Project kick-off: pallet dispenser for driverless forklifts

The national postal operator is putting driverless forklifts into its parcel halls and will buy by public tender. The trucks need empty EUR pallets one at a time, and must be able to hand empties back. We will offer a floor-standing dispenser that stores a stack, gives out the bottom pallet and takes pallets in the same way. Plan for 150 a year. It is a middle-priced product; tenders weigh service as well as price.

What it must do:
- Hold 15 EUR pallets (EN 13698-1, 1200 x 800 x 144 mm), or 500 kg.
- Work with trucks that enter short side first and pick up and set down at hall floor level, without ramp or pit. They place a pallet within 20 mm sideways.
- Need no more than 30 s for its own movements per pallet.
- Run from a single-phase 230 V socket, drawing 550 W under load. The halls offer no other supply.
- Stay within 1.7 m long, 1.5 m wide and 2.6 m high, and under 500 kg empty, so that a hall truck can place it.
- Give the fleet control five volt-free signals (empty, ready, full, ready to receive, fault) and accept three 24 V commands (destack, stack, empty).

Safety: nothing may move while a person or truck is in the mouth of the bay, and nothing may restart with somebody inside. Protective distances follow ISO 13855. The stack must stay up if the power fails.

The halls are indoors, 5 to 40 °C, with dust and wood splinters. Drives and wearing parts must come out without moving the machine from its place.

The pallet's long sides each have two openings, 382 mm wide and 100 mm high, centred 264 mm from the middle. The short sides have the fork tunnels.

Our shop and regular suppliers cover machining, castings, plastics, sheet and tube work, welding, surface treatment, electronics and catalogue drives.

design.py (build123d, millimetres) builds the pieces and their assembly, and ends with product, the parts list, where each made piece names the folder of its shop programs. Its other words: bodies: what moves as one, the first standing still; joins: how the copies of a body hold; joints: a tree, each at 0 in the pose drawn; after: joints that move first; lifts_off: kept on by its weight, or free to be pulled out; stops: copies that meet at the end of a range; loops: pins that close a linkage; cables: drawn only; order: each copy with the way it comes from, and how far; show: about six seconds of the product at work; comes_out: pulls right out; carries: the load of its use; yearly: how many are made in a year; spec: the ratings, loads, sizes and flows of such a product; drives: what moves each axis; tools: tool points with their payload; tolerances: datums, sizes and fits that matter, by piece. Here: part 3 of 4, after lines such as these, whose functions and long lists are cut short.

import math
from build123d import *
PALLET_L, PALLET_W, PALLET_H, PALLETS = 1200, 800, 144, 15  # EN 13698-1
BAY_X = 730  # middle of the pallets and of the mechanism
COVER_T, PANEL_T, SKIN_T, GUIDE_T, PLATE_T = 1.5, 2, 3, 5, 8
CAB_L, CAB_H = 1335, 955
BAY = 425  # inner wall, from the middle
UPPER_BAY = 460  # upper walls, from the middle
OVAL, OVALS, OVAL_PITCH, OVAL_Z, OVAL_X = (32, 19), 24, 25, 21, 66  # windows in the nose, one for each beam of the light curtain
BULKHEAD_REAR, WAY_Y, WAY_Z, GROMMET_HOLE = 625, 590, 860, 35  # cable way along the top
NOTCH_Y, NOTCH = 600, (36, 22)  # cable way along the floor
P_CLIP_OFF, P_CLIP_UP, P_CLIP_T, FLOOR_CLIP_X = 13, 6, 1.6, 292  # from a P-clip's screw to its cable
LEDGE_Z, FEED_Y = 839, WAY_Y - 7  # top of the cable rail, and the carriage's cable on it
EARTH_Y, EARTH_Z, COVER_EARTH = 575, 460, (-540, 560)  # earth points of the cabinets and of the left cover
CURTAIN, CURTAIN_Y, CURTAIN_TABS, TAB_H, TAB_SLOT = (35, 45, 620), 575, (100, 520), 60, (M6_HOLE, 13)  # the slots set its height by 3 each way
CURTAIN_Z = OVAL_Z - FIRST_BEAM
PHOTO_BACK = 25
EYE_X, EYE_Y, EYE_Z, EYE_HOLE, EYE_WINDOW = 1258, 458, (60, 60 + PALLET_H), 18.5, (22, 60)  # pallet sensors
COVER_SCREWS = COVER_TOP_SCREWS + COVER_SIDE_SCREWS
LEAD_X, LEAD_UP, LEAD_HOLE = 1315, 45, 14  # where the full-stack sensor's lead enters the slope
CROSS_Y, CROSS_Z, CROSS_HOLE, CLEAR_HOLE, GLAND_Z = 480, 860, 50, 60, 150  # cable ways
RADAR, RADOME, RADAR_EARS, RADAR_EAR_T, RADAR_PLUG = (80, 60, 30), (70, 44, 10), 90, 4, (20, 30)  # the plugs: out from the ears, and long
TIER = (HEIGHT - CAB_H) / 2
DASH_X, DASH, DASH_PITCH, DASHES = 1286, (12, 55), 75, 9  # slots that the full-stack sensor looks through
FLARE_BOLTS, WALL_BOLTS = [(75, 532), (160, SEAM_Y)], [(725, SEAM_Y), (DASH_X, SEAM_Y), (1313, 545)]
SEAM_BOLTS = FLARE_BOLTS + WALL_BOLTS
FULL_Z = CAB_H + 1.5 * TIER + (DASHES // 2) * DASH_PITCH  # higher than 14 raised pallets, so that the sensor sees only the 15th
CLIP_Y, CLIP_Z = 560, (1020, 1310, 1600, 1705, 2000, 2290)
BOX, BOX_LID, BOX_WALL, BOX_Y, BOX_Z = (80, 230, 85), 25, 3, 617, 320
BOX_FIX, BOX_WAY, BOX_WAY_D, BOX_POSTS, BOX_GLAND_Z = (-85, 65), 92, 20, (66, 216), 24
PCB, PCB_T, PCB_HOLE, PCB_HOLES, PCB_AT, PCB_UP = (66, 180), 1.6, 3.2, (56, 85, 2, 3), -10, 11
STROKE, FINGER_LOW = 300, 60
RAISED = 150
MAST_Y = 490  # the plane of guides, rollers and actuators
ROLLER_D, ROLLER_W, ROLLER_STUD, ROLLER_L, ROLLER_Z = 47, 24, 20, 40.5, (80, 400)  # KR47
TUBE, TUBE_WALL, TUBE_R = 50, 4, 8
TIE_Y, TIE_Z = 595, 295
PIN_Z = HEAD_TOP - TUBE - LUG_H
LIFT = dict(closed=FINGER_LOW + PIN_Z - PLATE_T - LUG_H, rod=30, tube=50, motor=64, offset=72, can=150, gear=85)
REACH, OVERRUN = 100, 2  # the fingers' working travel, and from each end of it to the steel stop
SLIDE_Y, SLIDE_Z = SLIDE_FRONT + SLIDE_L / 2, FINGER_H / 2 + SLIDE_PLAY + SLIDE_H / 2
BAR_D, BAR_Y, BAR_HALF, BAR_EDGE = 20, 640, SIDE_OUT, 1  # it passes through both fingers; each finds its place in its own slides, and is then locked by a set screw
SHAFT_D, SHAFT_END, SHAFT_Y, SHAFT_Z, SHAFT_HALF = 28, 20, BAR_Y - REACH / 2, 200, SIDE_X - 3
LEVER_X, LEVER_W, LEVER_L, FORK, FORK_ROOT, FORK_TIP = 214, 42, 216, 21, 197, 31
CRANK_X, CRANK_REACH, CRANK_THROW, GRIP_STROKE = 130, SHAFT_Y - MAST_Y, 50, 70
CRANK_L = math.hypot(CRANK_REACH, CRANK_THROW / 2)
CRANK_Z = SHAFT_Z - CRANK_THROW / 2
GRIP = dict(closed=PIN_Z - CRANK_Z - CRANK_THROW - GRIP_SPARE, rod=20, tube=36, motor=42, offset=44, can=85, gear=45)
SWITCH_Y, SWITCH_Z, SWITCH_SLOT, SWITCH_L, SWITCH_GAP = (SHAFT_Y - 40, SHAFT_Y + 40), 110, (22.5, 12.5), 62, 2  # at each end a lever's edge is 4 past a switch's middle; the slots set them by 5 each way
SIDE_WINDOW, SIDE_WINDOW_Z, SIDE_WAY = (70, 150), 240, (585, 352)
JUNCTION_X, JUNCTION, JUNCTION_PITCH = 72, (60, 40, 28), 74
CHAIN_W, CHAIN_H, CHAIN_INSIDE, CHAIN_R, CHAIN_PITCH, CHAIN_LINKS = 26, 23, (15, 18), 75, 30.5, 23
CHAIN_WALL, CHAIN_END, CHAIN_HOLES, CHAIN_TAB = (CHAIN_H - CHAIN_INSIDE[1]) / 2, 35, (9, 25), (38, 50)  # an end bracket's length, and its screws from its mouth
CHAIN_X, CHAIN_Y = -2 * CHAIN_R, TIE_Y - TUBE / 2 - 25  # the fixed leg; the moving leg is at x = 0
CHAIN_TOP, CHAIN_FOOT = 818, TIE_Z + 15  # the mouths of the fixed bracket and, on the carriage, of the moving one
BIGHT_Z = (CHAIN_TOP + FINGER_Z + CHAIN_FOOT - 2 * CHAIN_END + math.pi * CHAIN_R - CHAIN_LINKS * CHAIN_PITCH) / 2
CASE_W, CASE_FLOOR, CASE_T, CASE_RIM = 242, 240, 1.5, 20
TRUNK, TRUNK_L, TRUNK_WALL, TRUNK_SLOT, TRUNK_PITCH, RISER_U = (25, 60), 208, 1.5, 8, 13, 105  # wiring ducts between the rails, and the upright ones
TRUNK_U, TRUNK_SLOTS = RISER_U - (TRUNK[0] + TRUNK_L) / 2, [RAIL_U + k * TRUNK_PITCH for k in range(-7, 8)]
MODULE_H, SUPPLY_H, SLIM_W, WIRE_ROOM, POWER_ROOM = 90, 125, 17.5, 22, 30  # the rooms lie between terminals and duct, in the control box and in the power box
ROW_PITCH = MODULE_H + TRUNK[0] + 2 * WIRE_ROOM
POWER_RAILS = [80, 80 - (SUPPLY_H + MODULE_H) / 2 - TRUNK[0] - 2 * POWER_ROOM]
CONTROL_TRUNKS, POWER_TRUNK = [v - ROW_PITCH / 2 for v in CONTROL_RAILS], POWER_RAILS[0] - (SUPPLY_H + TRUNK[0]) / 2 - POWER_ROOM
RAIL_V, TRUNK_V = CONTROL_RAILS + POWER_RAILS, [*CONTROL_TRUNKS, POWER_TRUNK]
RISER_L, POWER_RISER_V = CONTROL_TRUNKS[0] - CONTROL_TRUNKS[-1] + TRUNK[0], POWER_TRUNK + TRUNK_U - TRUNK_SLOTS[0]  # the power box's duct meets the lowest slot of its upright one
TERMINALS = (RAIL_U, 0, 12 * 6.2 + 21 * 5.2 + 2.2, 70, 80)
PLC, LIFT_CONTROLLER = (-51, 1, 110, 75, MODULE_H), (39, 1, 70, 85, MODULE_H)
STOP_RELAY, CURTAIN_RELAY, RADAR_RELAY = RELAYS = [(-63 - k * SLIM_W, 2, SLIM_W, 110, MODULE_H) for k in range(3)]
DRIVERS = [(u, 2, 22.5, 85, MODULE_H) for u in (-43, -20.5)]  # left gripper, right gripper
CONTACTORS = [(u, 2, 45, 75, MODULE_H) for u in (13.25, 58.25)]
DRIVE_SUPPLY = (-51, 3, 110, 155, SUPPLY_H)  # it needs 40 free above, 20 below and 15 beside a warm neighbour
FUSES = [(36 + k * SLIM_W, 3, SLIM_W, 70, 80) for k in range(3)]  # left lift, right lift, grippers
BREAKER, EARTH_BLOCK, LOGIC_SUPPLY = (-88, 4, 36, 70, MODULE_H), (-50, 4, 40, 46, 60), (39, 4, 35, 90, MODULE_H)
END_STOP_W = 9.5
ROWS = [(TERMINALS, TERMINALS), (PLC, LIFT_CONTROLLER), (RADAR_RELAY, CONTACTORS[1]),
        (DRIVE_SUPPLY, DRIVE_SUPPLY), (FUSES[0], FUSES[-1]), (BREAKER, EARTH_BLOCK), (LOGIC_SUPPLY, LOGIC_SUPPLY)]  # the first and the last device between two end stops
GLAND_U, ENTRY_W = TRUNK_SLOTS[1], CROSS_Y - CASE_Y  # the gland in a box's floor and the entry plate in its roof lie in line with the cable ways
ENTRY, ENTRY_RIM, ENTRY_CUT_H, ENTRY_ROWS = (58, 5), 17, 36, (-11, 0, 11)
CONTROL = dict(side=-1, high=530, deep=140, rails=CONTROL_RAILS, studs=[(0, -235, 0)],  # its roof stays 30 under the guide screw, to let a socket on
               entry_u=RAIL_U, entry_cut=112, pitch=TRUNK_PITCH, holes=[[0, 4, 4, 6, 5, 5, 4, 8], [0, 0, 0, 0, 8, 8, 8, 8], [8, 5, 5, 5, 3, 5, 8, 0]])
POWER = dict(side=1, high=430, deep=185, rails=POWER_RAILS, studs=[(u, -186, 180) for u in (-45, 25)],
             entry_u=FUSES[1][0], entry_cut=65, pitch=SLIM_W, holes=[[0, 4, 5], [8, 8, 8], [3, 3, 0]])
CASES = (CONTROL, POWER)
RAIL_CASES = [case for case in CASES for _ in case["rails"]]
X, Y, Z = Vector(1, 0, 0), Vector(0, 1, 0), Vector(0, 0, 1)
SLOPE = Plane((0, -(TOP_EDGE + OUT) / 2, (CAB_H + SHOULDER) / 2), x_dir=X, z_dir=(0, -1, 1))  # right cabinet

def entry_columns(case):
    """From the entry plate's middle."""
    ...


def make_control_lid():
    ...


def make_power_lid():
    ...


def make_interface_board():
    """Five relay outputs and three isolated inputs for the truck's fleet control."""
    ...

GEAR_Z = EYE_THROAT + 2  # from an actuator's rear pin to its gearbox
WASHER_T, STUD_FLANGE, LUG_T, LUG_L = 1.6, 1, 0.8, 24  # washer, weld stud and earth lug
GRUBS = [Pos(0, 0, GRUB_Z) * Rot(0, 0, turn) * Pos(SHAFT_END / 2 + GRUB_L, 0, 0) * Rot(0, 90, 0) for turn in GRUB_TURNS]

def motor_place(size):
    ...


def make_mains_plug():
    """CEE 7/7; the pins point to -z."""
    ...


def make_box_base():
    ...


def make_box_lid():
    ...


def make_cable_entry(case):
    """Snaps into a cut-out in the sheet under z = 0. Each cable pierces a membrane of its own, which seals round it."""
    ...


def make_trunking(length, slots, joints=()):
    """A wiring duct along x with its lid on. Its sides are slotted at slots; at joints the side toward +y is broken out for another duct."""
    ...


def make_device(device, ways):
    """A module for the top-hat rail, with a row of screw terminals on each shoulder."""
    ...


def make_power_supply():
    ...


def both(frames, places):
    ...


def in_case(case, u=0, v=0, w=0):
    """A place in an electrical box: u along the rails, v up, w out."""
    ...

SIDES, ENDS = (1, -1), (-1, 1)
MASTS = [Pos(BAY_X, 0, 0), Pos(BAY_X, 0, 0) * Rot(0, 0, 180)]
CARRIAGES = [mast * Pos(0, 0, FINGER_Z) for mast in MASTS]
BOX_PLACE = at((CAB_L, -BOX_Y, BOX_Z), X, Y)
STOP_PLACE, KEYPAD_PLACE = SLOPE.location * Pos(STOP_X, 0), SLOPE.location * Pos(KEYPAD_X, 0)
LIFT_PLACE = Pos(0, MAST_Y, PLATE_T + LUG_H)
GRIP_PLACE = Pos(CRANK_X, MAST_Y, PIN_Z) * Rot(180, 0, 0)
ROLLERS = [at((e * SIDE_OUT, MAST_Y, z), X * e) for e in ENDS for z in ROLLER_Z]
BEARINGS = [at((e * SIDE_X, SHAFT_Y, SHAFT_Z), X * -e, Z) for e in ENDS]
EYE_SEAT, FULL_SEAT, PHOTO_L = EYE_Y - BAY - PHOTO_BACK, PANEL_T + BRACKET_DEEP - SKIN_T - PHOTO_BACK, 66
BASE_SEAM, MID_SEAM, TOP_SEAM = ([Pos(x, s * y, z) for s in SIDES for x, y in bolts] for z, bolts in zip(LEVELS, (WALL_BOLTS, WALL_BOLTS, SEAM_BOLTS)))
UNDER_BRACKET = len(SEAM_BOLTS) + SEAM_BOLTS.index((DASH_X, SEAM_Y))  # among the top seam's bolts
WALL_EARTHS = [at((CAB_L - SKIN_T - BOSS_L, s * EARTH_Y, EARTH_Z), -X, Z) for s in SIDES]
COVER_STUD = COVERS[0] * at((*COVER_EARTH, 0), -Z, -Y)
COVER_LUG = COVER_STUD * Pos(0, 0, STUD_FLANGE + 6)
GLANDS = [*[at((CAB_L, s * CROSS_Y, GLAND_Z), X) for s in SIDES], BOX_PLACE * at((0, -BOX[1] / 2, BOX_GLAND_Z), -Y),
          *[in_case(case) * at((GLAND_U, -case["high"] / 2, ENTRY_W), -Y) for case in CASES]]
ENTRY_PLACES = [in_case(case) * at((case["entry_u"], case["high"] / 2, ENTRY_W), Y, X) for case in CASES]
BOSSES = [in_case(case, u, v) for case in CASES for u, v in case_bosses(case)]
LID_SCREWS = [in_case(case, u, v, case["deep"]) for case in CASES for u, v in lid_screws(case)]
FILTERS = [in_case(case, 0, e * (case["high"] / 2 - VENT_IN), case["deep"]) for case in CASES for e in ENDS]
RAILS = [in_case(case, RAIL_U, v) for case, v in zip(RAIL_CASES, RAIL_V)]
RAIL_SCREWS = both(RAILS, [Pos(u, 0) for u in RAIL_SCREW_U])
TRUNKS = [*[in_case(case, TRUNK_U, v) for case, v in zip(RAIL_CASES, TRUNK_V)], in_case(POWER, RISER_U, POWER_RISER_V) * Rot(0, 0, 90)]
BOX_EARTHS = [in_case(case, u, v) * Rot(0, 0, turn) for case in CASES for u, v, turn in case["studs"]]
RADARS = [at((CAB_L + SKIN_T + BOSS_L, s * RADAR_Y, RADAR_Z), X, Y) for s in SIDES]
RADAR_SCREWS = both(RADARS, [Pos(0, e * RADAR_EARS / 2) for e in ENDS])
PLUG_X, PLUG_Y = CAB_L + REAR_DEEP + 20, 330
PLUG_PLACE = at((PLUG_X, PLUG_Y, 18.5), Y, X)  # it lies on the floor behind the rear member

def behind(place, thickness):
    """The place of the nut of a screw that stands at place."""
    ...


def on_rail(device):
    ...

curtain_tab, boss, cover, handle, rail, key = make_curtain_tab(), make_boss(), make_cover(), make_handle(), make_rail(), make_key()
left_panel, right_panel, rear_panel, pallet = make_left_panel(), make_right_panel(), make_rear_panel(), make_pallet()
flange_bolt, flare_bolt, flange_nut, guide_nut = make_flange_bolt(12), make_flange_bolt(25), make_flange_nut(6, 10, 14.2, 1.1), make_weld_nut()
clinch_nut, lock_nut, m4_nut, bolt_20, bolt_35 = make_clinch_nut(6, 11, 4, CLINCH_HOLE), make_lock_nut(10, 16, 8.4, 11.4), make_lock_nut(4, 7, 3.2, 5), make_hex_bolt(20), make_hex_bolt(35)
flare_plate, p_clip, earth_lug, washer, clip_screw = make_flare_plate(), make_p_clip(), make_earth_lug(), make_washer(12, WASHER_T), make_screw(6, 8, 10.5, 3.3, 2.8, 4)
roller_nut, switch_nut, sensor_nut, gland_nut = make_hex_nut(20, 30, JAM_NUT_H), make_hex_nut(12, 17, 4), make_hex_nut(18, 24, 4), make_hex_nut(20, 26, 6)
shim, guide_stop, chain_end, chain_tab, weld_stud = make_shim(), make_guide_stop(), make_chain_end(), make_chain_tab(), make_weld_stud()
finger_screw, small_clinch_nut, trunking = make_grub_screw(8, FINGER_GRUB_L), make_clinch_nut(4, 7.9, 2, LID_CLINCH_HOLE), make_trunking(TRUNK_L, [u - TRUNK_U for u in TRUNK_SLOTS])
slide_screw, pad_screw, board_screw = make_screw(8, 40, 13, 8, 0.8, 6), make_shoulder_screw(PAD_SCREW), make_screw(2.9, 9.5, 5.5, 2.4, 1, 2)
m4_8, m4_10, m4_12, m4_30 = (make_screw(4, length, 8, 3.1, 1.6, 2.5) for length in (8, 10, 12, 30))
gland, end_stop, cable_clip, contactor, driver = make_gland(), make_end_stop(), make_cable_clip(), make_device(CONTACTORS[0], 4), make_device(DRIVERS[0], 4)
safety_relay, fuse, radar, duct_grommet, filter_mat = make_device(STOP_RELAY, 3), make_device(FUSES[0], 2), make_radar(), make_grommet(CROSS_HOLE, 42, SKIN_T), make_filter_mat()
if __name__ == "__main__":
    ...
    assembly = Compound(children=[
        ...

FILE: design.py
        in_case(CONTROL, w=CONTROL["deep"]) * make_control_lid(),  # Control lid-1
        in_case(POWER, w=POWER["deep"]) * make_power_lid(),  # Power lid-1
        *[place * Pos(0, 0, CASE_T) * m4_8 for place in LID_SCREWS],  # Control lid screw
        *[place * filter_mat for place in FILTERS],  # Filter mat
        *[place * flange_bolt for place in BOSSES],  # Plate screw
        ENTRY_PLACES[0] * make_cable_entry(CONTROL),  # Cable entry plate-1
        ENTRY_PLACES[1] * make_cable_entry(POWER),  # Power entry plate-1
        *[place * trunking for place in TRUNKS],  # Wiring duct
        in_case(CONTROL, RISER_U, TRUNK_V[1]) * Rot(0, 0, 90) * make_trunking(RISER_L, [k * TRUNK_PITCH for k in range(-10, 11)], (-ROW_PITCH, 0, ROW_PITCH)),  # Upright wiring duct-1
        *[place * rail for place in RAILS],  # Top-hat rail
        *[place * Pos(0, 0, 1) * m4_10 for place in RAIL_SCREWS],  # Rail screw
        *[behind(place, CASE_T) * m4_nut for place in RAIL_SCREWS],  # Rail nut
        *[on_rail(device) * Pos(e * (device[2] + END_STOP_W) / 2, 0) * end_stop for row in ROWS for e, device in zip(ENDS, row)],  # End stop
        on_rail(TERMINALS) * make_device(TERMINALS, 32),  # Terminal row-1
        on_rail(PLC) * make_device(PLC, 18),  # PLC-1
        on_rail(LIFT_CONTROLLER) * make_device(LIFT_CONTROLLER, 10),  # Lift controller-1
        *[on_rail(device) * safety_relay for device in RELAYS],  # Safety relay
        *[on_rail(device) * driver for device in DRIVERS],  # Motor driver
        *[on_rail(device) * contactor for device in CONTACTORS],  # Contactor
        on_rail(BREAKER) * make_device(BREAKER, 2),  # Circuit breaker-1

        on_rail(LOGIC_SUPPLY) * make_device(LOGIC_SUPPLY, 4),  # Logic power supply-1
        on_rail(DRIVE_SUPPLY) * make_power_supply(),  # Drive power supply-1
        *[on_rail(device) * fuse for device in FUSES[:2]],  # Lift fuse
        on_rail(FUSES[2]) * fuse,  # Gripper fuse-1
        on_rail(EARTH_BLOCK) * make_device(EARTH_BLOCK, 6),  # Earth block-1
        *[behind(place, CASE_T) * flange_bolt for place in BOX_EARTHS],  # Earth stud
        COVER_STUD * weld_stud,  # Cover earth stud-1
        *[place * earth_lug for place in (*WALL_EARTHS, *BOX_EARTHS, COVER_LUG)],  # Earth terminal
        *[place * Pos(0, 0, LUG_T) * washer for place in WALL_EARTHS],  # Earth washer
        *[place * Pos(0, 0, LUG_T + WASHER_T) * flange_bolt for place in WALL_EARTHS],  # Earth screw
        *[place * flange_nut for place in (*both(BOX_EARTHS, [Pos(0, 0, LUG_T)]), behind(COVER_LUG, 0), COVER_LUG * Pos(0, 0, LUG_T))],  # Earth nut
        *[place * gland for place in GLANDS],  # Cable gland
        *[behind(place, wall) * gland_nut for place, wall in zip(GLANDS, (SKIN_T, SKIN_T, BOX_WALL, CASE_T, CASE_T))],  # Gland nut
        PLUG_PLACE * make_mains_plug(),  # Mains plug-1
        BOX_PLACE * make_box_base(),  # Interface box-1
        BOX_PLACE * make_box_lid(),  # Interface box lid-1
        *[BOX_PLACE * Pos(0, v, BOX_WALL) * m4_12 for v in BOX_FIX],  # Box screw
        *[behind(BOX_PLACE * Pos(0, v), SKIN_T) * m4_nut for v in BOX_FIX],  # Box nut
        *[BOX_PLACE * Pos(0, 0, BOX[2] - 4) * place * m4_30 for place in GridLocations(*BOX_POSTS, 2, 2)],  # Lid screw
        BOX_PLACE * Pos(0, PCB_AT, PCB_UP) * make_interface_board(),  # Interface board-1
        *[BOX_PLACE * Pos(0, PCB_AT, PCB_UP + PCB_T) * place * board_screw for place in GridLocations(*PCB_HOLES)],  # Board screw

        *[Pos(BAY_X, 0, k * PALLET_H) * pallet for k in range(PALLETS)],  # Pallet
    ])


# ---------------------------------------------------------------- product
RED, ZINC, BLACK = "#ad1c12 paint", "zinc steel", "black plastic"
STEEL, STRONG, SHEET, GALVANISED = "mild steel S235", "structural steel S355", "steel DC01", "galvanised steel DX51D"
TURNED, TOUGH, BRONZE, ACETAL = "free-cutting steel 11SMnPb30", "steel C45", "phosphor bronze", "acetal (POM)"
HANDS = ("left", "right")
ROLLER_NAMES = [f"{hand} roller {k}" for hand in HANDS for k in (1, 2, 3, 4)]
LIFT_UNIT = "electric linear actuator with DC motor 24 V 300 W, 4000 N, 30 mm/s, stroke 300, spur gears 20:1, lead screw, brake, Hall encoder, absolute position sensor, end switches, IP66"
GRIP_UNIT = "electric linear actuator with DC motor 24 V 80 W, 750 N, 30 mm/s, stroke 70, self-locking lead screw, Hall encoder, end switches, IP66"
BEARING_UNIT = "two-bolt flange ball bearing UCFL 204, bore 20, locked by two M6 grub screws"
ROLLER_UNIT = "stud-type track roller KR47-PP, sealed needle bearing, 47 x 24, stud M20 x 1.5"
STOP_UNIT = "emergency stop button 22 mm, 30 mm head, twist release, 2 NC, with yellow collar"
KEYPAD_UNIT = "membrane keypad 3 x 3 with indicator LEDs and a two-pole reset key, 143 x 110, self-adhesive"
BOX_UNIT = "polycarbonate enclosure 230 x 80 x 85, drilled to order"
CHAIN_UNIT = "energy chain 26 x 23, inside 15 x 18, bend radius 75, 23 links of 30.5, with two end brackets and strain relief"


def made(name, material, finish, **more):
    return {name: {"folder": name.lower().replace(" ", "_"), "material": material, "finish": finish, **more}}


def bought(name, what, material, finish, grams, *threads, **more):
    return {name: {"bought": what, "material": material, "finish": finish, "grams": grams, **({"threads": list(threads)} if threads else {}), **more}}


def thread(male, d, pitch, start, end):
    """From start to end: points, or heights on the z axis."""
    start, end = ([0, 0, p] if isinstance(p, (int, float)) else list(p) for p in (start, end))
    return {"male": male, "d": d, "pitch": pitch, "from": start, "to": end}


def some(name, *numbers):
    return [f"{name}-{n}" for n in numbers]


def run(name, first, last):
    return some(name, *range(first, last + 1))


def share(name, side, each):
    """The copies on side 0 (left) or 1 (right) of a piece that each side has so many of."""
    return run(name, side * each + 1, (side + 1) * each)


def point(place, *local):
    return [round(v, 3) for v in (place * Pos(*local)).position]


def put(copies, way, travel):
    return {"put": [copies] if isinstance(copies, str) else copies, "from": [round(v, 4) for v in Vector(way).normalized()], "travel": travel}


def reach_in(copies, *moves):
    """A way in round corners: the moves lead from the piece's place outward."""
    return {"put": [copies] if isinstance(copies, str) else copies, "path": [[round(v, 2) for v in move] for move in moves]}


def cover_nuts(side):
    first = len(BASE_SEAM) + side * len(COVER_SCREWS)
    return run("Clinch nut", first + 1, first + len(COVER_SCREWS))


def cabinet_joins(side):
    wall, hood, base = f"{HANDS[side].title()} cabinet wall-1", f"{HANDS[side].title()} hood-1", f"Base plate-{side + 1}"
    ribs, clinch = share("Bulkhead", side, 2), cover_nuts(side)
    welded = [(wall, other) for other in (hood, base, f"Front foot-{side + 1}", f"Rear foot-{side + 1}", *ribs, *share("Curtain tab", side, 2))]
    welded += [(rib, other) for rib in ribs for other in (base, hood, f"Cable rail-{side + 1}")] + [(base, f"Lug-{side + 1}")]
    welded += [*[(wall, boss) for boss in (*share("Boss", 1 - side, 4), f"Boss-{len(BOSSES) + 1 + side}")], (f"Chain tab-{2 * side + 1}", f"Cable rail-{side + 1}")]
    welded += [(stop, ribs[k // 2]) for k, stop in enumerate(share("Guide stop", side, 4))]
    welded += [(nut, f"Guide channel-{2 * side + 1 + k // 2}") for k, nut in enumerate(share("Guide nut", side, 4))]  # projection welds
    return [*[[a, b, "weld"] for a, b in welded],  # MIG; the outer seams are ground flush
            *[[nut, hood, "press"] for nut in share("Clinch nut", side, len(WALL_BOLTS)) + clinch[:3]], *[[nut, wall, "press"] for nut in clinch[3:]],
            *[[grommet, sheet, "snap"] for grommet, sheet in zip([*share("Grommet", side, 2), f"Duct grommet-{side + 1}"], [*ribs, wall])],
            *[[handle, f"Cover-{side + 1}", "snap"] for handle in share("Handle", side, 2)]]


def carriage_joins(side):
    n, shaft = side + 1, f"Rock shaft-{side + 1}"
    welded = [(plate, f"{tube}-{n}") for plate in share("Side plate", side, 2) for tube in ("Top tube", "Tie tube")]
    welded += [(lug, f"Top tube-{n}") for lug in share("Lug", n, 2)] + [(f"Chain tab-{2 * n}", f"Tie tube-{n}")]
    welded += [(arm, shaft) for arm in (*share("Lever", side, 2), f"Crank-{n}")]  # in a jig, with one bar through both forks
    return [*[[a, b, "weld"] for a, b in welded], [f"Plate grommet-{n}", f"Side plate-{2 * side + 1}", "snap"],
            *[[clip, pin, "snap"] for clip, pin in zip(share("Pin clip", side, 4), share("Actuator pin", side, 4))]]


def moving_bodies(side):
    hand, n = HANDS[side], side + 1
    counts = {"Side plate": 2, "Top tube": 1, "Tie tube": 1, "Track roller stud": 4, "Roller spacer": 4, "Roller nut": 4, "Roller locknut": 4, "Side pad": 4, "Pad screw": 4,
              "Finger slide": 4, "Cheek": 2, "Slide screw": 8, "Flange bearing housing": 2, "Flange bearing outer ring": 2, "Bearing bolt": 4, "Bearing nut": 4,
              "Gripper switch": 2, "Switch nut": 4, "Junction box": 1, "Junction screw": 2, "Plate grommet": 1}
    pins, clips = share("Actuator pin", side, 4), share("Pin clip", side, 4)
    return {f"{hand} carriage": [*[copy for name, each in counts.items() for copy in share(name, side, each)], *share("Lug", n, 2), *share("Buffer", side + 2, 2), *pins[1:3], *clips[1:3],
                                 f"Chain tab-{2 * n}", f"Chain end bracket-{2 * n}", *share("Chain screw", 2 * side + 1, 2)],
            f"{hand} fingers": [*share("Finger", side, 2), f"Finger bar-{n}", *share("Finger screw", side, 2)],
            f"{hand} rock shaft": [f"Rock shaft-{n}", *share("Lever", side, 2), f"Crank-{n}", *share("Flange bearing inner ring", side, 2), *share("Grub screw", side, 4), pins[3], clips[3]],
            f"{hand} gripper actuator": [f"Gripper actuator housing-{n}"],
            f"{hand} gripper rod": [f"Gripper actuator rod-{n}"],
            f"{hand} lift actuator": [f"Lift actuator housing-{n}"],
            f"{hand} lift rod": [f"Lift actuator rod-{n}"]}


def joints(side):
    hand, s, frame = HANDS[side], SIDES[side], CARRIAGES[side]
    carriage, throw = f"{hand} carriage", CRANK_L * math.sin(math.atan((REACH / 2 + OVERRUN) / SHAFT_Z))
    return [{"name": f"{hand} lift", "type": "slide", "on": "frame", "moves": carriage, "at": point(frame, 0, MAST_Y, PIN_Z), "axis": [0, 0, 1], "range": [-RAISED, STROKE - RAISED]},
            {"name": f"{hand} gripper", "type": "slide", "on": carriage, "moves": f"{hand} fingers", "at": point(frame, 0, SLIDE_Y, 0), "axis": [0, -s, 0], "range": [-OVERRUN, REACH + OVERRUN]},
            {"name": f"{hand} rock shaft", "type": "hinge", "on": carriage, "moves": f"{hand} rock shaft", "at": point(frame, 0, SHAFT_Y, SHAFT_Z), "axis": [-s, 0, 0]},
            {"name": f"{hand} lift actuator pivot", "type": "hinge", "on": "frame", "moves": f"{hand} lift actuator", "at": point(MASTS[side] * LIFT_PLACE, 0, 0, 0), "axis": [s, 0, 0]},
            {"name": f"{hand} lift actuator stroke", "type": "slide", "on": f"{hand} lift actuator", "moves": f"{hand} lift rod", "at": point(frame, 0, MAST_Y, PIN_Z), "axis": [0, 0, 1],
             "range": [-RAISED, STROKE - RAISED]},
            {"name": f"{hand} gripper actuator pivot", "type": "hinge", "on": carriage, "moves": f"{hand} gripper actuator", "at": point(frame, CRANK_X, MAST_Y, PIN_Z), "axis": [s, 0, 0]},
            {"name": f"{hand} gripper actuator stroke", "type": "slide", "on": f"{hand} gripper actuator", "moves": f"{hand} gripper rod", "at": point(frame, CRANK_X, MAST_Y, CRANK_Z), "axis": [0, 0, 1],
             "range": [round(CRANK_THROW / 2 + e * throw, 2) for e in ENDS]},  # what the steel stops leave of its stroke
            *[{"name": name, "type": "hinge", "on": carriage, "moves": name, "at": point(frame * place, 0, 0, ROLLER_W / 2), "axis": [1, 0, 0]}
              for name, place in zip(ROLLER_NAMES[4 * side:], ROLLERS)]]


def loops(side):
    hand, s, frame = HANDS[side], SIDES[side], CARRIAGES[side]
    return [{"between": [f"{hand} rock shaft", f"{hand} fingers"], "type": "slot", "at": point(frame, LEVER_X, BAR_Y, 0), "axis": [1, 0, 0], "along": list(Vector(0, s * REACH / 2, -SHAFT_Z).normalized())},
            {"between": [f"{hand} gripper rod", f"{hand} rock shaft"], "at": point(frame, CRANK_X, MAST_Y, CRANK_Z), "axis": [1, 0, 0]},
            {"between": [f"{hand} lift rod", f"{hand} carriage"], "at": point(frame, 0, MAST_Y, PIN_Z), "axis": [1, 0, 0]}]


def stops(side):
    hand, plate = HANDS[side], f"Side plate-{2 * side + 1}"
    return [{"joint": f"{hand} lift", "at": -RAISED, "between": [plate, f"Buffer-{2 * side + 1}"]},
            {"joint": f"{hand} lift", "at": STROKE - RAISED, "between": [f"Buffer-{2 * side + 5}", f"{hand.title()} hood-1"]},
            *[{"joint": f"{hand} gripper", "at": end, "between": [f"Finger bar-{side + 1}", plate]} for end in (-OVERRUN, REACH + OVERRUN)]]


def drives(side):
    hand, n = HANDS[side], side + 1
    return [{"joint": f"{hand} lift", "by": [f"Lift actuator housing-{n}", f"Lift actuator rod-{n}"], "rated": 4000, "peak": 4800, "speed": 30, "brake": True},
            {"joint": f"{hand} gripper", "by": [f"Gripper actuator housing-{n}", f"Gripper actuator rod-{n}"], "rated": 350, "peak": 470, "speed": 60}]  # through the 1 : 2 rock shaft


def cabinet_steps(side):
    """Welded up on its feet, coated, then fitted out through the service opening."""
    hand, n, out, x = HANDS[side].title(), side + 1, Y * SIDES[side], X * SIDES[side]
    ribs, grommets = share("Bulkhead", side, 2), share("Grommet", side, 2)
    clinch = cover_nuts(side)
    hood = [{"put": [f"{hand} hood-1"]}, put(share("Clinch nut", side, len(WALL_BOLTS)), -Z, 150), reach_in(clinch[:3], out * -20, Z * -60)]
    steps = [{"put": [f"{hand} cabinet wall-1"]}, reach_in(clinch[3:], out * -20, Z * 1000), put([f"Front foot-{n}", f"Base plate-{n}", f"Rear foot-{n}"], -Z, 20), put(f"Lug-{n}", Z, 60), put(share("Curtain tab", side, 2), X, 60)]
    if side:
        steps += [put("Sensor plate-1", -X, 60)]
    steps += [put(share("Boss", 1 - side, 4), out, 40), put(f"Boss-{len(BOSSES) + n}", -X, 40), put(ribs, Z, 900), put(share("Guide stop", side, 4), out, 60), put(f"Cable rail-{n}", Z, 150), put(f"Chain tab-{2 * side + 1}", -Z, 60),
              put(f"@{HANDS[side]} hood", Z, 160), put(grommets[0], -x, 20), put(grommets[1], x, 20), put(f"Duct grommet-{n}", X, 20),
              *[reach_in(f"{name}-{n}", X * -80, out * 150) for name in ("Earth terminal", "Earth washer", "Earth screw")],
              put(f"Light curtain {('sender', 'receiver')[side]}-1", X, 120), put(share("Curtain screw", side, 2), out, 25)]
    return [{"group": f"{HANDS[side]} hood", "steps": hood}, {"group": f"{HANDS[side]} cabinet", "steps": steps}]


def carriage_steps(side):
    """The carriage is finished on the bench, with its chain, both actuators, and the channels tied over its rollers."""
    hand, n, out, x = HANDS[side], side + 1, Y * SIDES[side], X * SIDES[side]
    plates, pins, clips = share("Side plate", side, 2), share("Actuator pin", side, 4), share("Pin clip", side, 4)
    guides = [f"{hand} guide {k}" for k in (1, 2)]

    def ends(name, each, way, travel):  # half of the copies go in at each end; way = 1: from outside
        copies = share(name, side, 2 * each)
        return [put(copies[:each], x * -way, travel), put(copies[each:], x * way, travel)]

    def bearing(k):
        return [f"Flange bearing {part}-{2 * side + k}" for part in ("housing", "outer ring", "inner ring")]

    def actuator(kind):
        return [f"{kind} actuator {part}-{n}" for part in ("housing", "rod")]

    # the grub screws go in loose here, and are tightened once the bearings are bolted to the side plates
    shaft = [{"put": [f"Rock shaft-{n}"]}, put(f"Crank-{n}", x, 160), *ends("Lever", 1, 1, 80), put(bearing(1), -x, 50), put(bearing(2), x, 50),
             *[put(screw, Plane(place).z_dir, 12) for screw, place in zip(share("Grub screw", side, 4), both(both([CARRIAGES[side]], BEARINGS), GRUBS))]]
    steps = [{"put": [plates[0]]}, put([f"Top tube-{n}", f"Tie tube-{n}"], x, 30), put(plates[1], x, 30), put(share("Lug", n, 2), -Z, 40), put(f"Chain tab-{2 * n}", -out, 30), put(share("Buffer", side + 2, 2), Z, 30),
             *[put([f"Track roller stud-{k}", f"Track roller ring-{k}"], x * (-1 if (k - 1) % 4 < 2 else 1), 50) for k in range(4 * side + 1, 4 * side + 5)],
             *ends("Roller spacer", 2, -1, 45), *ends("Roller nut", 2, -1, 30), *ends("Roller locknut", 2, -1, 20), *ends("Side pad", 2, 1, 20), *ends("Pad screw", 2, 1, 50),
             *ends("Finger slide", 2, -1, 30), *ends("Cheek", 1, -1, 30), *ends("Slide screw", 4, -1, 50), put(share("Finger", side, 2), out, 240),
             put(f"@{hand} rock shaft", out, 150), *ends("Bearing bolt", 2, 1, 45), *ends("Bearing nut", 2, -1, 22),
             put(f"Finger bar-{n}", x, 2 * BAR_HALF + 20), put(share("Finger screw", side, 2), out, 20),
             reach_in(share("Chain end bracket", side, 2), x * 10, Z * -700), put(share("Chain screw", 2 * side + 1, 2), x, 40),
             put(share("Switch nut", side, 4)[::2], x, 15), put(share("Gripper switch", side, 2), -x, 80), put(share("Switch nut", side, 4)[1::2], -x, 25),
             put(f"Plate grommet-{n}", -x, 20), put(f"Junction box-{n}", -out, 30), put(share("Junction screw", side, 2), -out, 20),
             put(actuator("Lift"), -out, 120), put(pins[1], x, 50), put(clips[1], out, 20),
             put(actuator("Gripper"), -out, 150), put(pins[2:], x, 45), put(clips[2:], out, 20), *[put(f"@{name}", x * e, 50) for name, e in zip(guides, ENDS)]]
    channels = [{"group": name, "steps": [{"put": [f"Guide channel-{2 * side + k + 1}"]}, put(share("Guide nut", 2 * side + k, 2), x * -e, 40)]} for k, (name, e) in enumerate(zip(guides, ENDS))]
    return [{"group": f"{hand} rock shaft", "steps": shaft}, *channels, {"group": f"{hand} carriage", "steps": steps}]


def fitting_steps(side):
    """The channels slide in on the base plate up to their stops, with the shims' room at each side. The lift takes the carriage's weight; then the channels are shimmed, and bolted from behind."""
    n, out, x = side + 1, Y * SIDES[side], X * SIDES[side]
    screws, shims = share("Guide screw", side, 4), share("Guide shim", side, 4)
    return [put(f"@{HANDS[side]} carriage", out, 300), put(f"Actuator pin-{4 * side + 1}", x, 50), put(f"Pin clip-{4 * side + 1}", out, 20),
            put(shims[::2], out, 220), reach_in(shims[1::2], out * 80, Z * -30, out * 140), put(screws[:2], -x, 30), put(screws[2:], x, 30), put(share("Chain screw", 2 * side, 2), x, 40),
            reach_in(share("Buffer", side, 2), Z * 30, out * 150), *[reach_in(f"{name}-{n}", Z * 20, out * 120) for name in ("P-clip", "Clip screw")]]


def flare_steps(k, side):
    """The two plates of a seam. At the base the lower one and its nuts go in through the service opening."""
    s, drop = SIDES[side], (150, 15)[k]
    aside = [X * 40, Y * s * 250] if k == 0 else [Vector(1, s) * 120]
    return [reach_in(f"Flare plate-{4 * k + side + 3}", Z * 10, Vector(1, s) * 120), put(share("Flare bolt", 2 * k + side, 2), Z, 35),
            reach_in(f"Flare plate-{4 * k + side + 1}", Z * -drop, *aside), reach_in(share("Flare nut", 2 * k + side, 2), Z * -drop, Y * s * 250)]


def top_steps():
    nuts = run("Seam nut", len(MID_SEAM) + 1, len(MID_SEAM) + len(TOP_SEAM))
    hidden, first = nuts.pop(UNDER_BRACKET), len(BASE_SEAM + MID_SEAM)
    return [put("Sensor bracket-1", -Y, 60), put(run("Seam bolt", first + 1, first + len(TOP_SEAM)), Z, 25),
            reach_in(nuts[:len(SEAM_BOLTS)], Z * -15, Y * 120), reach_in(nuts[len(SEAM_BOLTS):], Z * -15, Y * -120), reach_in(hidden, Z * -15, X * -70, Y * -120),
            reach_in("Bracket nut-1", Y * -15, X * -70, Y * -120)]


def tier_steps(k):
    corners = (7 + 4 * k, 10 + 4 * k)
    return [put(f"Rear panel-{k + 1}", Z, 50), put(share("Rear bolt", k, 3), Z, 25), put(share("Rear nut", k, 3), -Z, 15),
            put(f"Left side panel-{k + 1}", Z, 50), put(("Right side panel-1", "@upper right panel")[k], Z, 50), put(share("Seam bolt", k, len(BASE_SEAM)), Z, 25),
            *[reach_in(share("Seam nut", side, len(WALL_BOLTS)), Z * -15, Y * s * 120) for side, s in enumerate(SIDES) if k], *flare_steps(k, 0), *flare_steps(k, 1),
            *[reach_in(share("Rear bolt", 3 + 2 * k + side, 2), X * -25, Y * s * 80) for side, s in enumerate(SIDES)], put(run("Rear nut", *corners), X, 15)]


# on each rail; then for the control box and for the power box
RAIL_DEVICES = [["Terminal row-1", *run("End stop", 1, 2)], ["PLC-1", "Lift controller-1", *run("End stop", 3, 4)],
                [*run("Safety relay", 1, 3), *run("Motor driver", 1, 2), *run("Contactor", 1, 2), *run("End stop", 5, 6)],
                ["Drive power supply-1", *run("Lift fuse", 1, 2), "Gripper fuse-1", *run("End stop", 7, 10)], ["Circuit breaker-1", "Earth block-1", "Logic power supply-1", *run("End stop", 11, 14)]]
CASE_NAMES, ENTRY_PLATES, CASE_RAILS, CASE_STUDS = ("Control", "Power"), ("Cable entry plate-1", "Power entry plate-1"), ((1, 2, 3), (4, 5)), ((1,), (2, 3))
WIRING_DUCTS = [[*run("Wiring duct", 1, 3), "Upright wiring duct-1"], run("Wiring duct", 4, 5)]


def case_steps(k):
    """A box is fitted out and wired on the bench."""
    out, travel, studs = Y * CASES[k]["side"], CASES[k]["deep"] + 5, CASE_STUDS[k]
    nuts, screws = share("Control box nut", k, 4), [2 * rail - e for rail in CASE_RAILS[k] for e in (1, 0)]
    steps = [{"put": [f"{CASE_NAMES[k]} box-1"]}, *[reach_in(pair, out * -20, Z * 40 * e, out * 60) for pair, e in ((nuts[::2], 1), (nuts[1::2], -1))],
             put(some("Top-hat rail", *CASE_RAILS[k]), out, travel), put(some("Rail screw", *screws), out, travel), put(some("Rail nut", *screws), -out, 15),
             put(some("Earth stud", *studs), -out, 20), put([f"Earth terminal-{2 + stud}" for stud in studs], out, travel), put(some("Earth nut", *studs), out, travel),
             put(ENTRY_PLATES[k], Z, 20), put(f"Cable gland-{4 + k}", -Z, 25), reach_in(f"Gland nut-{4 + k}", Z * 25, out * travel),
             put(WIRING_DUCTS[k][:-1], out, travel), put(WIRING_DUCTS[k][-1], out, travel), *[put(device, out, travel) for rail in CASE_RAILS[k] for device in RAIL_DEVICES[rail - 1]]]
    return {"group": f"{CASE_NAMES[k].lower()} box", "steps": steps}


def case_fitting_steps(k):
    out, name = Y * CASES[k]["side"], CASE_NAMES[k]
    return [put(f"@{name.lower()} box", out, 260), put(share("Plate screw", k, 4), out, CASES[k]["deep"] + 5), put(f"@{name.lower()} lid", out, 110), put(share("Control lid screw", k, 4), out, 20)]


def case_joins(k):
    box = f"{CASE_NAMES[k]} box-1"
    return [[ENTRY_PLATES[k], box, "snap"], *[[nut, box, "press"] for nut in share("Control box nut", k, 4)], *[[duct, box, "glue"] for duct in WIRING_DUCTS[k]],
            *[[mat, f"{CASE_NAMES[k]} lid-1", "glue"] for mat in share("Filter mat", k, 2)]]


STOP_PARTS = [f"Emergency stop {part}-1" for part in ("body", "head", "nut", "contacts")]
RADAR_BOSSES = run("Boss", len(BOSSES + WALL_EARTHS) + 1, len(BOSSES + WALL_EARTHS + RADAR_SCREWS))
COVER_EARTH_STEPS = [put(piece, -Y, 25) for piece in ("Cover earth stud-1", "Earth nut-4", "Earth terminal-6", "Earth nut-5")]
ORDER = [*cabinet_steps(0), *cabinet_steps(1), *carriage_steps(0), *carriage_steps(1), case_steps(0), case_steps(1),
         {"group": "rear", "steps": [{"put": ["Rear member-1"]}, put("Cable duct-1", X, 120), put(RADAR_BOSSES, X, 120)]},
         {"group": "upper right panel", "steps": [{"put": ["Right side panel-2"]}, put("Bracket stud-1", -Y, 25)]},
         *[{"group": f"{name.lower()} lid", "steps": [{"put": [f"{name} lid-1"]}, put(share("Filter mat", k, 2), Y * -CASES[k]["side"], 20)]} for k, name in enumerate(CASE_NAMES)],
         *[{"group": f"{hand} cover", "steps": [{"put": [f"Cover-{k + 1}"]}, *COVER_EARTH_STEPS * (1 - k), put(share("Handle", k, 2), Y * SIDES[k], 40)]} for k, hand in enumerate(HANDS)],
         {"put": ["@rear"]}, put("@left cabinet", -X, 150), put("@right cabinet", -X, 150), put(run("Frame bolt", 1, 8), X, 30),
         *[reach_in(share("Frame nut", side, 4), X * -80, Y * s * 200) for side, s in enumerate(SIDES)],
         put(some("Sensor nut", 1, 3), -X, 60), put(run("Photo sensor", 1, 2), -Y, 60), put(some("Sensor nut", 2, 4), -Y, PHOTO_L), put(run("Sensor plug", 1, 2), -Y, 20),
         put(run("Safety radar", 1, 2), X, 100), put(run("Radar screw", 1, 4), X, 100),
         put(run("Cable gland", 1, 2), X, 25), *[reach_in(f"Gland nut-{side + 1}", X * -80, Y * s * 240) for side, s in enumerate(SIDES)],
         *case_fitting_steps(0), *case_fitting_steps(1), *fitting_steps(0), *fitting_steps(1),  # the masts go in, and come out for service, with both boxes in place
         put(["Keypad-1", *run("Key", 1, 9)], SLOPE.z_dir, 30), put(STOP_PARTS[:2], SLOPE.z_dir, 30), *[reach_in(part, SLOPE.z_dir * -20, Z * -140, Y * -160) for part in STOP_PARTS[2:]],
         put("Lead grommet-1", SLOPE.z_dir, 15), put("Lead grommet-2", X, 15),
         put("Interface box-1", X, 30), put(run("Box screw", 1, 2), X, 70), reach_in(run("Box nut", 1, 2), X * -60, Y * -100),
         put("Cable gland-3", -Z, 25), put("Gland nut-3", Z, 15), put("Interface board-1", X, 60), put(run("Board screw", 1, 6), X, 60),
         put("Interface box lid-1", X, 30), put(run("Lid screw", 1, 4), X, 40),
         *tier_steps(0), *tier_steps(1), *top_steps(),
         put("Sensor nut-5", -X, 50), put("Photo sensor-3", -Y, 50), put("Sensor nut-6", -Y, PHOTO_L), put("Sensor plug-3", -Y, 20), put(run("Cable clip", 1, len(CLIP_Z)), -X, 20),
         put("@left cover", Y, 60), put("@right cover", -Y, 60), put(share("Cover screw", 0, 7), Y, 25), put(share("Cover screw", 1, 7), -Y, 25), put("Mains plug-1", X, 80),
         *[put(pallet, -X, 1400) for pallet in run("Pallet", 1, PALLETS)]]  # a truck brings the pallets as one stack


def cable(d, finish, *corners):
    """Straight runs between the corners, which are rounded to a little over three diameters. A corner is a point on the frame, (body, point) or (body, point, radius)."""
    corners = [c if isinstance(c[0], str) else ("frame", c) for c in corners]
    bodies, points, radii = zip(*[(c[0], Vector(c[1]), c[2] if len(c) > 2 else 3 * d + 1) for c in corners])
    ways = [(b - a).normalized() for a, b in zip(points, points[1:])]
    through = [(bodies[0], points[0], ways[0])]
    for body, p, radius, a, b in zip(bodies[1:], points[1:], radii[1:], ways, ways[1:]):
        leg = radius * math.tan(math.radians(a.get_angle(b)) / 2)
        through += [(body, p - a * leg, a), (body, p + b * leg, b)]
    through.append((bodies[-1], points[-1], ways[-1]))
    kept = [entry for entry, before in zip(through, [None, *through]) if not before or (entry[1] - before[1]).dot(before[2]) > 0.5]
    return {"d": d, "finish": finish, "through": [[body, [round(v, 1) for v in p], [round(v, 3) for v in way]] for body, p, way in kept]}


def terminal(device, edge, shift):
    """A terminal on a device's upper (edge = 1) or lower side, so many of the duct's slots from its middle: u, v, and the v of that duct."""
    middle, row, _, _, high = device
    slot = min(TRUNK_SLOTS, key=lambda u: abs(u - middle))
    return slot + shift * TRUNK_PITCH, RAIL_V[row] + edge * high / 2, TRUNK_V[row - (edge > 0)]


def in_box(case, w, *corners):
    """Points in an electrical box, at the depth w."""
    return [point(in_case(case), u, v, w) for u, v in corners]


def wire(d, finish, w, start, end):
    """From one terminal through the wiring ducts to another, at the depth w."""
    (u0, v0, duct0), (u1, v1, duct1) = terminal(*start), terminal(*end)
    riser = [(RISER_U, duct0), (RISER_U, duct1)] * (duct0 != duct1)
    between = [(u0, duct0), *riser, (u1, duct1)] if riser or u0 != u1 else []
    return cable(d, finish, *in_box(RAIL_CASES[start[0][1]], w, (u0, v0), *between, (u1, v1)))


def loop(finish, depths, *terminals):
    """From terminal to terminal, each wire at its own depth."""
    return [wire(2, finish, w, start, end) for w, start, end in zip(depths, terminals, terminals[1:])]


def entry(case, row, k, v):
    """The point at the height v under or over a place in a box's entry plate."""
    return point(in_case(case), case["entry_u"] + entry_columns(case)[k], v, ENTRY_W + ENTRY_ROWS[row])


def field(row, k, finish, z, *route):
    """A cable from the terminal row up through its place in the entry plate to the height z, and on along route. A corner without a height keeps z."""
    x, y, start = entry(CONTROL, row, k, RAIL_V[0] + TERMINALS[4] / 2)
    level = [(x if p[0] is None else p[0], p[1], z) if len(p) == 2 and not isinstance(p[0], str) else p for p in route]
    return cable(CONTROL["holes"][row][k], finish, (x, y, start), (x, y, z), *level)


def forward(k, finish, dy, dz, end_x, *route):
    """Out to the right cable rail, and forward along it."""
    return field(2, k, finish, WAY_Z + dz, (None, dy - WAY_Y), (end_x, dy - WAY_Y), *route)


def crossing(row, k, finish, end_x, *route):
    """Out of the right cabinet, through the duct and into the left one. The entry plate's last three columns run one above the other."""
    x, y = CAB_L + 33 + ENTRY_ROWS[row], CROSS_Y + ENTRY_ROWS[row]
    return field(row, k, finish, CROSS_Z + 10 * (6 - k), (x, -y), (x, y), (end_x, y), *route)


def link(row, k, finish, *route):
    """From the control box across to the power box: it slopes down to the entry plate, clear of the guide screw."""
    above = entry(POWER, row, 7 - k, POWER["high"] / 2 + 45)
    return crossing(row, k, finish, above[0] + 100, above, *route)


def inward(row, k, depths, end):
    """From under the power box's entry plate through both wiring ducts to a terminal. In the upright duct it passes from the first depth to the second."""
    u, slot, (end_u, end_v, duct) = POWER["entry_u"] + entry_columns(POWER)[k], POWER_RISER_V + TRUNK_SLOTS[-2] - TRUNK_U, terminal(*end)
    return [entry(POWER, row, k, POWER["high"] / 2 - 15), *in_box(POWER, depths[0], (u, slot + 25), (u, slot), (RISER_U, slot)),
            *in_box(POWER, depths[1], (RISER_U, duct), (end_u, duct), (end_u, end_v))]


def earth_out(k, depths, shift, *route):
    """From the earth block out through the power box's roof."""
    return cable(POWER["holes"][2][k], EARTH, *reversed(inward(2, k, depths, (EARTH_BLOCK, ABOVE, shift))), entry(POWER, 2, k, POWER["high"] / 2 + 30), *route)


def downward(row, k, finish, z, x, y, *route):
    """Over the control box, and down between it and the cabinet's rear end."""
    return field(row, k, finish, z, (x, y), *route)


def under_gland(case):
    """The corner between the gland in a cabinet's rear end and the gland in the floor of its box."""
    return point(in_case(case), GLAND_U, GLAND_Z - CASE_FLOOR - case["high"] / 2, ENTRY_W)


def to_lift(side):
    """Along the floor, under the bulkhead and the carriage, to the plug of the lift actuator."""
    s, z = SIDES[side], PLATE_T + P_CLIP_UP
    x, y, plug = point(MASTS[side] * LIFT_PLACE, *(motor_place(LIFT) + Z * (GEAR_Z - 8)))
    return [(1110, s * NOTCH_Y, z), (x, s * NOTCH_Y, z), (x, y, z), (x, y, plug)]


def bight(side):
    return [(f"{HANDS[side]} carriage", point(MASTS[side], x, CHAIN_Y, BIGHT_Z - CHAIN_R), CHAIN_R) for x in (CHAIN_X, 0)]


def chain_links(side):
    return cable(CHAIN_H, BLACK, point(MASTS[side], CHAIN_X, CHAIN_Y, CHAIN_TOP - CHAIN_END), *bight(side), (f"{HANDS[side]} carriage", point(CARRIAGES[side], 0, CHAIN_Y, CHAIN_FOOT - CHAIN_END)))


def to_carriage(side):
    """Off the cable rail, through the energy chain, and over into the carriage's junction box. It is tied to both end brackets."""
    frame, body, top = CARRIAGES[side], f"{HANDS[side]} carriage", TIE_Z + JUNCTION[1] / 2
    return [point(MASTS[side], CHAIN_X, CHAIN_Y, WAY_Z), *bight(side),
            *[(body, point(frame, *p)) for p in ((0, CHAIN_Y, top + 35), (JUNCTION_X - 20, CHAIN_Y + 7, top + 35), (JUNCTION_X - 20, CHAIN_Y + 7, top))]]


def on_carriage(side):
    hand, frame, top, y = HANDS[side], CARRIAGES[side], TIE_Z + JUNCTION[1] / 2, TIE_Y - TUBE / 2 - JUNCTION[2] / 2
    body, plug = f"{hand} carriage", point(frame * GRIP_PLACE, *(motor_place(GRIP) + Z * (GEAR_Z - 8)))
    tail, motor_x = -LEVER_X - PLATE_T / 2 - SWITCH_GAP - SWITCH_L, CRANK_X - GRIP["offset"]
    wires = [cable(6, "black rubber", (f"{hand} gripper actuator", plug), *[(body, point(frame, *p)) for p in ((motor_x, MAST_Y, PIN_Z + 18), (motor_x, y, PIN_Z + 18), (motor_x, y, top))])]
    for k, switch_y in enumerate(SWITCH_Y):
        x, turn, way, z = JUNCTION_X - 7 + 10 * k, tail - 15 - 5 * k, SIDE_WAY[0], SIDE_WAY[1] + 8 * k - 4
        wires.append(cable(4, "grey rubber", *[(body, point(frame, *p)) for p in (
            (tail, switch_y, SWITCH_Z), (turn, switch_y, SWITCH_Z), (turn, way, z - 60), (turn, way, z), (x, way, z), (x, y, z), (x, y, top))]))
    return wires


def to_lug(place, length):
    """The last corner of an earth wire, and the mouth of its lug."""
    return [point(place, LUG_L + length, 0, 2.5), point(place, LUG_L, 0, 2.5)]


GREY, DARK, BLUE, ORANGE, EARTH = "grey rubber", "black rubber", "#2456a8 plastic", "#d9731a plastic", "#7fb832 plastic"
CURTAIN_TOP = CURTAIN_Z + CURTAIN[2]
EYE_TAIL = BAY + PHOTO_BACK + PHOTO_L + 38
FULL_TAIL = UPPER_BAY + PHOTO_BACK + PHOTO_L + 38

LEAD_AT = SLOPE.location * Pos(LEAD_X, LEAD_UP)
STOP_TERMINAL, KEYPAD_TERMINAL = point(STOP_PLACE, 0, 0, -39), point(KEYPAD_PLACE, 0, 0, -12)
LEAD_DOWN = CAB_L - PANEL_T - 5
ABOVE, BELOW = 1, -1
PE_U, PE_V, PE_DUCT = terminal(TERMINALS, BELOW, 6)
BLOCK_U, BLOCK_V = terminal(EARTH_BLOCK, ABOVE, 1)[0], POWER_RAILS[1] - EARTH_BLOCK[4] / 2
STUD_V, CORD_STUD_V = CONTROL["studs"][0][1], POWER["studs"][0][1]
CORD = [("frame", p, 25) for p in (point(PLUG_PLACE, 0, 0, 65), point(PLUG_PLACE, 0, 0, CROSS_Y - PLUG_Y), (PLUG_X, CROSS_Y, GLAND_Z), under_gland(POWER))]
OVER_POWER, COVER_LOOP = CASE_FLOOR + POWER["high"] + 30, (CAB_L / 2 - COVER_EARTH[0], 638, 250)  # the cover's earth wire hangs slack, so that the cover can be set aside
RADAR_END, RADAR_LEAD_X = RADAR[0] / 2 + RADAR_PLUG[1], CAB_L + 55

# Supply rails
#   230 V AC, 2.4 A at work and 3.6 A at the lifts' peak: plug, two glands, two-pole breaker C10, both power supplies. All of it lies in the power box.
#   Earth: the cord's core to a stud of the power box, and from a second stud to the earth block. From there one wire each to the drive supply's earth terminal, the left cabinet,
#     the left cover and the terminal row, and from that to the control box and the right cabinet. The logic supply is of class II. Serrated bolts bond the walls.
#   24 V drives, 40 A: drive supply, then three branches of 2.5 mm2 (19 A), fused where they start: 16 A for each lift and 10 A for both grippers.
#     Each branch passes its own pole of contactors 1 and 2 in series. All four motors at their limits take 38.8 A.
#   24 V logic, 2.5 A, never switched: the terminal row, and from it PLC, the three safety relays, the control side of the lift controller and of both drivers,
#     sensors, light curtain, radars, keypad and interface board. So position sensors, Hall counts and switches stay alive while the contactors are open.
# Loads
#   Lift motors, 8.7 A each under 500 kg, 12.4 A at their rating, limited to 15 A: the two channels of the lift controller, 8 mm hybrid cable with power cores of 2.5 mm2. Their brakes are mechanical.
#     The controller reads each actuator's absolute position and Hall pulses, slows the side that leads, and stops both at 4 mm of skew, at a current limit or when a channel loses its supply.
#   Gripper motors, 3.3 A each at their rating, limited to 4.4 A, with Hall encoders and two gripper switches a side: drivers 1 (left) and 2 (right), 8 mm chain cable to the carriage's junction box.
#     A driver slows at the switch, and stops a taught Hall count later, short of the steel stop.
# Stop circuit: the contacts of relays 1 and 2 lie in series with both contactors' coils. The feedback loop of each runs through a mirror contact of contactor 1 and one of contactor 2.
#   Stop button (2 NC): relay 1. Only the first pole of the keypad's reset key re-arms it; twisting the button free starts nothing.
#   Light curtain (2 OSSD): relay 2. The drives stay dead while a truck is in the bay, so nothing is muted. The reset key's second pole re-arms it, or the PLC after a visit that it had offered to the fleet.
#   Both radars (in cascade, 2 OSSD): relay 3, which closes once nothing in the bay has stirred for 4 s; they see a person breathe, and pass over pallets at rest.
#     Its two contacts lie in relay 2's feedback loop, so that neither key nor PLC can re-arm the drives with somebody behind the curtain. The loop counts only at a reset, so the moving stack trips nothing.
#   All three relays report to the PLC, which drops its run commands and READY, and gives FAULT for a stop or a break that it had not offered. After a reset it waits for the start key.
# Heat, with the lifts running without pause: 39 W in the power box and 32 W in the control box. Walls and free vents carry off about 3 W/K from each, so their air rises 13 K and 10 K; the filter mats add to that.
CABLES = [
    # mains
    cable(8, DARK, *CORD, *in_box(POWER, ENTRY_W, (GLAND_U, POWER_RAILS[1] - MODULE_H / 2))),
    wire(4, DARK, 14, (BREAKER, ABOVE, 0), (DRIVE_SUPPLY, BELOW, -3)), wire(4, DARK, 46, (BREAKER, ABOVE, 1), (LOGIC_SUPPLY, ABOVE, -1)),
    # earth
    cable(3, EARTH, *CORD, *in_box(POWER, ENTRY_W, (GLAND_U, CORD_STUD_V)), *to_lug(BOX_EARTHS[1], 14)),  # the cord's core
    cable(3, EARTH, *in_box(POWER, 10, (BLOCK_U, BLOCK_V), (BLOCK_U, BLOCK_V - 20)), *to_lug(BOX_EARTHS[2], 14)),
    wire(3, EARTH, 14, (EARTH_BLOCK, ABOVE, 0), (DRIVE_SUPPLY, BELOW, -2)),  # the drive supply's protective conductor
    earth_out(0, (43, 33), 1, point(WALL_EARTHS[0], OVER_POWER - EARTH_Z, 0, 2.5), point(WALL_EARTHS[0], LUG_L, 0, 2.5)),
    earth_out(1, (47, 37), 0, (*COVER_LOOP[:2], OVER_POWER), COVER_LOOP, *to_lug(COVER_LUG, COVER_EARTH[1] - LUG_L - COVER_LOOP[2])),
    link(0, 6, EARTH, *inward(0, 1, (19, 19), (EARTH_BLOCK, ABOVE, -1))),
    cable(3, EARTH, *in_box(CONTROL, 7, (PE_U, PE_V), (PE_U, PE_DUCT), (RISER_U, PE_DUCT), (RISER_U, CONTROL_TRUNKS[-1]), (PE_U, CONTROL_TRUNKS[-1]), (PE_U, STUD_V)), *to_lug(BOX_EARTHS[0], 14)),
    field(2, 4, EARTH, 880, *to_lug(WALL_EARTHS[1], 880 - EARTH_Z - LUG_L)),
    # drive rail: left lift, right lift, grippers
    *[wire(5, ORANGE, (8, 14, 26)[k], (DRIVE_SUPPLY, BELOW, 2 + k), (fuse, BELOW, 0)) for k, fuse in enumerate(FUSES)],
    *[link(1, 7 - k, DARK, entry(POWER, 1, k, POWER_RAILS[0] + fuse[4] / 2)) for k, fuse in enumerate(FUSES)],
    *[wire(4, ORANGE, 11 + 4 * k, (TERMINALS, BELOW, 7 - k), (CONTACTORS[0], ABOVE, 1 - k)) for k in range(3)],
    *[wire(4, ORANGE, 11 + 4 * k, (CONTACTORS[0], BELOW, 1 - k), (CONTACTORS[1], BELOW, 1 - k)) for k in range(3)],
    *[wire(4, ORANGE, 23, (CONTACTORS[1], ABOVE, 1 - k), (LIFT_CONTROLLER, BELOW, 2 - k)) for k in range(2)],
    *[wire(3, ORANGE, 23 + 3 * k, (CONTACTORS[1], ABOVE, -1), (driver, ABOVE, 0)) for k, driver in enumerate(DRIVERS)],
    # logic rail
    link(0, 5, DARK, *inward(0, 2, (25, 25), (LOGIC_SUPPLY, ABOVE, 1))),
    wire(3, BLUE, 14, (TERMINALS, BELOW, -6), (PLC, ABOVE, -3)), wire(3, BLUE, 14, (TERMINALS, BELOW, 2), (LIFT_CONTROLLER, ABOVE, -2)),
    *loop(BLUE, (23, 26, 23, 26, 23), (TERMINALS, BELOW, 3), *[(device, BELOW, 0) for device in (*reversed(DRIVERS), *RELAYS)]),
    # stop circuit
    wire(3, GREY, 29, (TERMINALS, BELOW, -5), (STOP_RELAY, ABOVE, 0)),  # the stop button's two channels
    wire(3, GREY, 32, (TERMINALS, BELOW, -4), (STOP_RELAY, ABOVE, 0)),  # the reset key's first pole
    wire(3, GREY, 35, (TERMINALS, BELOW, -4), (CURTAIN_RELAY, ABOVE, 0)),  # its second pole
    wire(3, GREY, 38, (TERMINALS, BELOW, -3), (CURTAIN_RELAY, ABOVE, 0)),  # the light curtain's two outputs
    cable(8, GREY, point(RADARS[0], -RADAR_END, 0, RADAR_PLUG[0]), point(RADARS[1], RADAR_END, 0, RADAR_PLUG[0])),  # the radars' cascade
    cable(8, GREY, *[point(RADARS[1], -RADAR_END - lead, 0, RADAR_PLUG[0]) for lead in (0, 30)], (RADAR_LEAD_X, 70 - CROSS_Y, GLAND_Z), (RADAR_LEAD_X, -CROSS_Y, GLAND_Z),
          under_gland(CONTROL), *in_box(CONTROL, ENTRY_W, terminal(RADAR_RELAY, BELOW, 1)[:2])),  # their supply and two outputs
    wire(2, BLUE, 10, (STOP_RELAY, BELOW, 0), (CURTAIN_RELAY, BELOW, 0)),  # the contacts of relays 1 and 2 in series
    *[wire(3, BLUE, 43 + 3 * k, (CURTAIN_RELAY, BELOW, 0), (contactor, BELOW, -1)) for k, contactor in enumerate(CONTACTORS)],  # the coils
    *loop(BLUE, (6, 8, 53), (STOP_RELAY, ABOVE, 0), (CONTACTORS[0], ABOVE, -1), (CONTACTORS[1], ABOVE, -1), (STOP_RELAY, ABOVE, 0)),  # relay 1's feedback loop
    *loop(BLUE, (10, 49, 51, 7), (CURTAIN_RELAY, ABOVE, 0), (CONTACTORS[0], ABOVE, 0), (CONTACTORS[1], ABOVE, 2), (RADAR_RELAY, ABOVE, 0), (CURTAIN_RELAY, ABOVE, 0)),  # relay 2's, through relay 3
    *[wire(3, GREY, 20, (relay, ABOVE, 0), (PLC, BELOW, shift)) for relay, shift in zip(RELAYS, (-1, -2, -4))],  # their states, and the restart pulse to relay 2
    # commands, signals and motor leads
    wire(5, GREY, 20, (PLC, ABOVE, 0), (TERMINALS, BELOW, -3)), wire(4, GREY, 13, (PLC, BELOW, 4), (LIFT_CONTROLLER, BELOW, -1)),
    *[wire(3, GREY, 17, (PLC, BELOW, 1 + k), (driver, ABOVE, 0)) for k, driver in enumerate(DRIVERS)],
    *[wire(5, DARK, 52, (LIFT_CONTROLLER, ABOVE, k), (TERMINALS, BELOW, 4 + k)) for k in ENDS],
    *[wire(4, DARK, 42 + 4 * k, (driver, ABOVE, 0), (TERMINALS, BELOW, k - 1)) for k, driver in enumerate(DRIVERS)],
    # lifts and carriages
    downward(1, 4, DARK, 890, CAB_L - 24, -545, (CAB_L - 24, -545, 110), (1110, -NOTCH_Y, 100), *to_lift(1)),
    crossing(0, 7, DARK, CAB_L - 28, (CAB_L - 28, CROSS_Y + ENTRY_ROWS[0], 110), (1110, NOTCH_Y, 100), *to_lift(0)),
    forward(0, DARK, WAY_Y - FEED_Y, 0, BAY_X - CHAIN_X + 90, *to_carriage(1)),
    crossing(2, 6, DARK, CAB_L - 90, (1130, FEED_Y, WAY_Z), (BAY_X + CHAIN_X + 90, FEED_Y, WAY_Z), *to_carriage(0)),
    chain_links(0), chain_links(1), *on_carriage(0), *on_carriage(1),
    # stop button, light curtain, keypad, sensors and interface board
    forward(1, DARK, 0, 8, 120, (STOP_TERMINAL[0] + 45, *STOP_TERMINAL[1:]), (STOP_TERMINAL[0] + 10, *STOP_TERMINAL[1:])),
    forward(2, GREY, -2, -7, 150, (OVAL_X, -CURTAIN_Y + 22, 760), (OVAL_X, -CURTAIN_Y + 22, CURTAIN_TOP)),
    crossing(2, 5, GREY, CAB_L - 90, (1130, WAY_Y + 4, WAY_Z + 4), (150, WAY_Y + 4, WAY_Z + 4), (OVAL_X, CURTAIN_Y - 22, 760), (OVAL_X, CURTAIN_Y - 22, CURTAIN_TOP)),
    forward(3, GREY, -8, 1, 260, point(KEYPAD_PLACE, 0, 0, -45), KEYPAD_TERMINAL),
    *[downward(0, 1 + k, GREY, 911 - 5 * k, CAB_L - 16, 8 * k - 600, (CAB_L - 16, 8 * k - 600, z), (EYE_X, 8 * k - 600, z), (EYE_X, -EYE_TAIL, z)) for k, z in enumerate(EYE_Z)],
    field(0, 4, GREY, 917, (LEAD_X - 25, -520), point(LEAD_AT, 0, 0, -25), point(LEAD_AT, 0, 0, 22), (LEAD_DOWN, -CLIP_Y, CLIP_Z[0] - 15),
          *[(LEAD_DOWN, -CLIP_Y - dy, CAB_H + TIER + dz) for dy, dz in ((0, -35), (6, -10), (6, 10), (0, 35))],
          (LEAD_DOWN, -CLIP_Y, CLIP_Z[-1] + 35), (LEAD_DOWN - 10, -FULL_TAIL - 35, CLIP_Z[-1] + 35), (DASH_X, -FULL_TAIL - 35, FULL_Z), (DASH_X, -FULL_TAIL, FULL_Z)),
    downward(0, 3, GREY, 900, CAB_L - 28, -BOX_Y, (CAB_L - 28, -BOX_Y, BOX_Z + BOX_WAY), point(BOX_PLACE, 0, BOX_WAY, 52), point(BOX_PLACE, 0, BOX_WAY - 38, 52),
             point(BOX_PLACE, 0, BOX_WAY - 38, PCB_UP + PCB_T)),
]
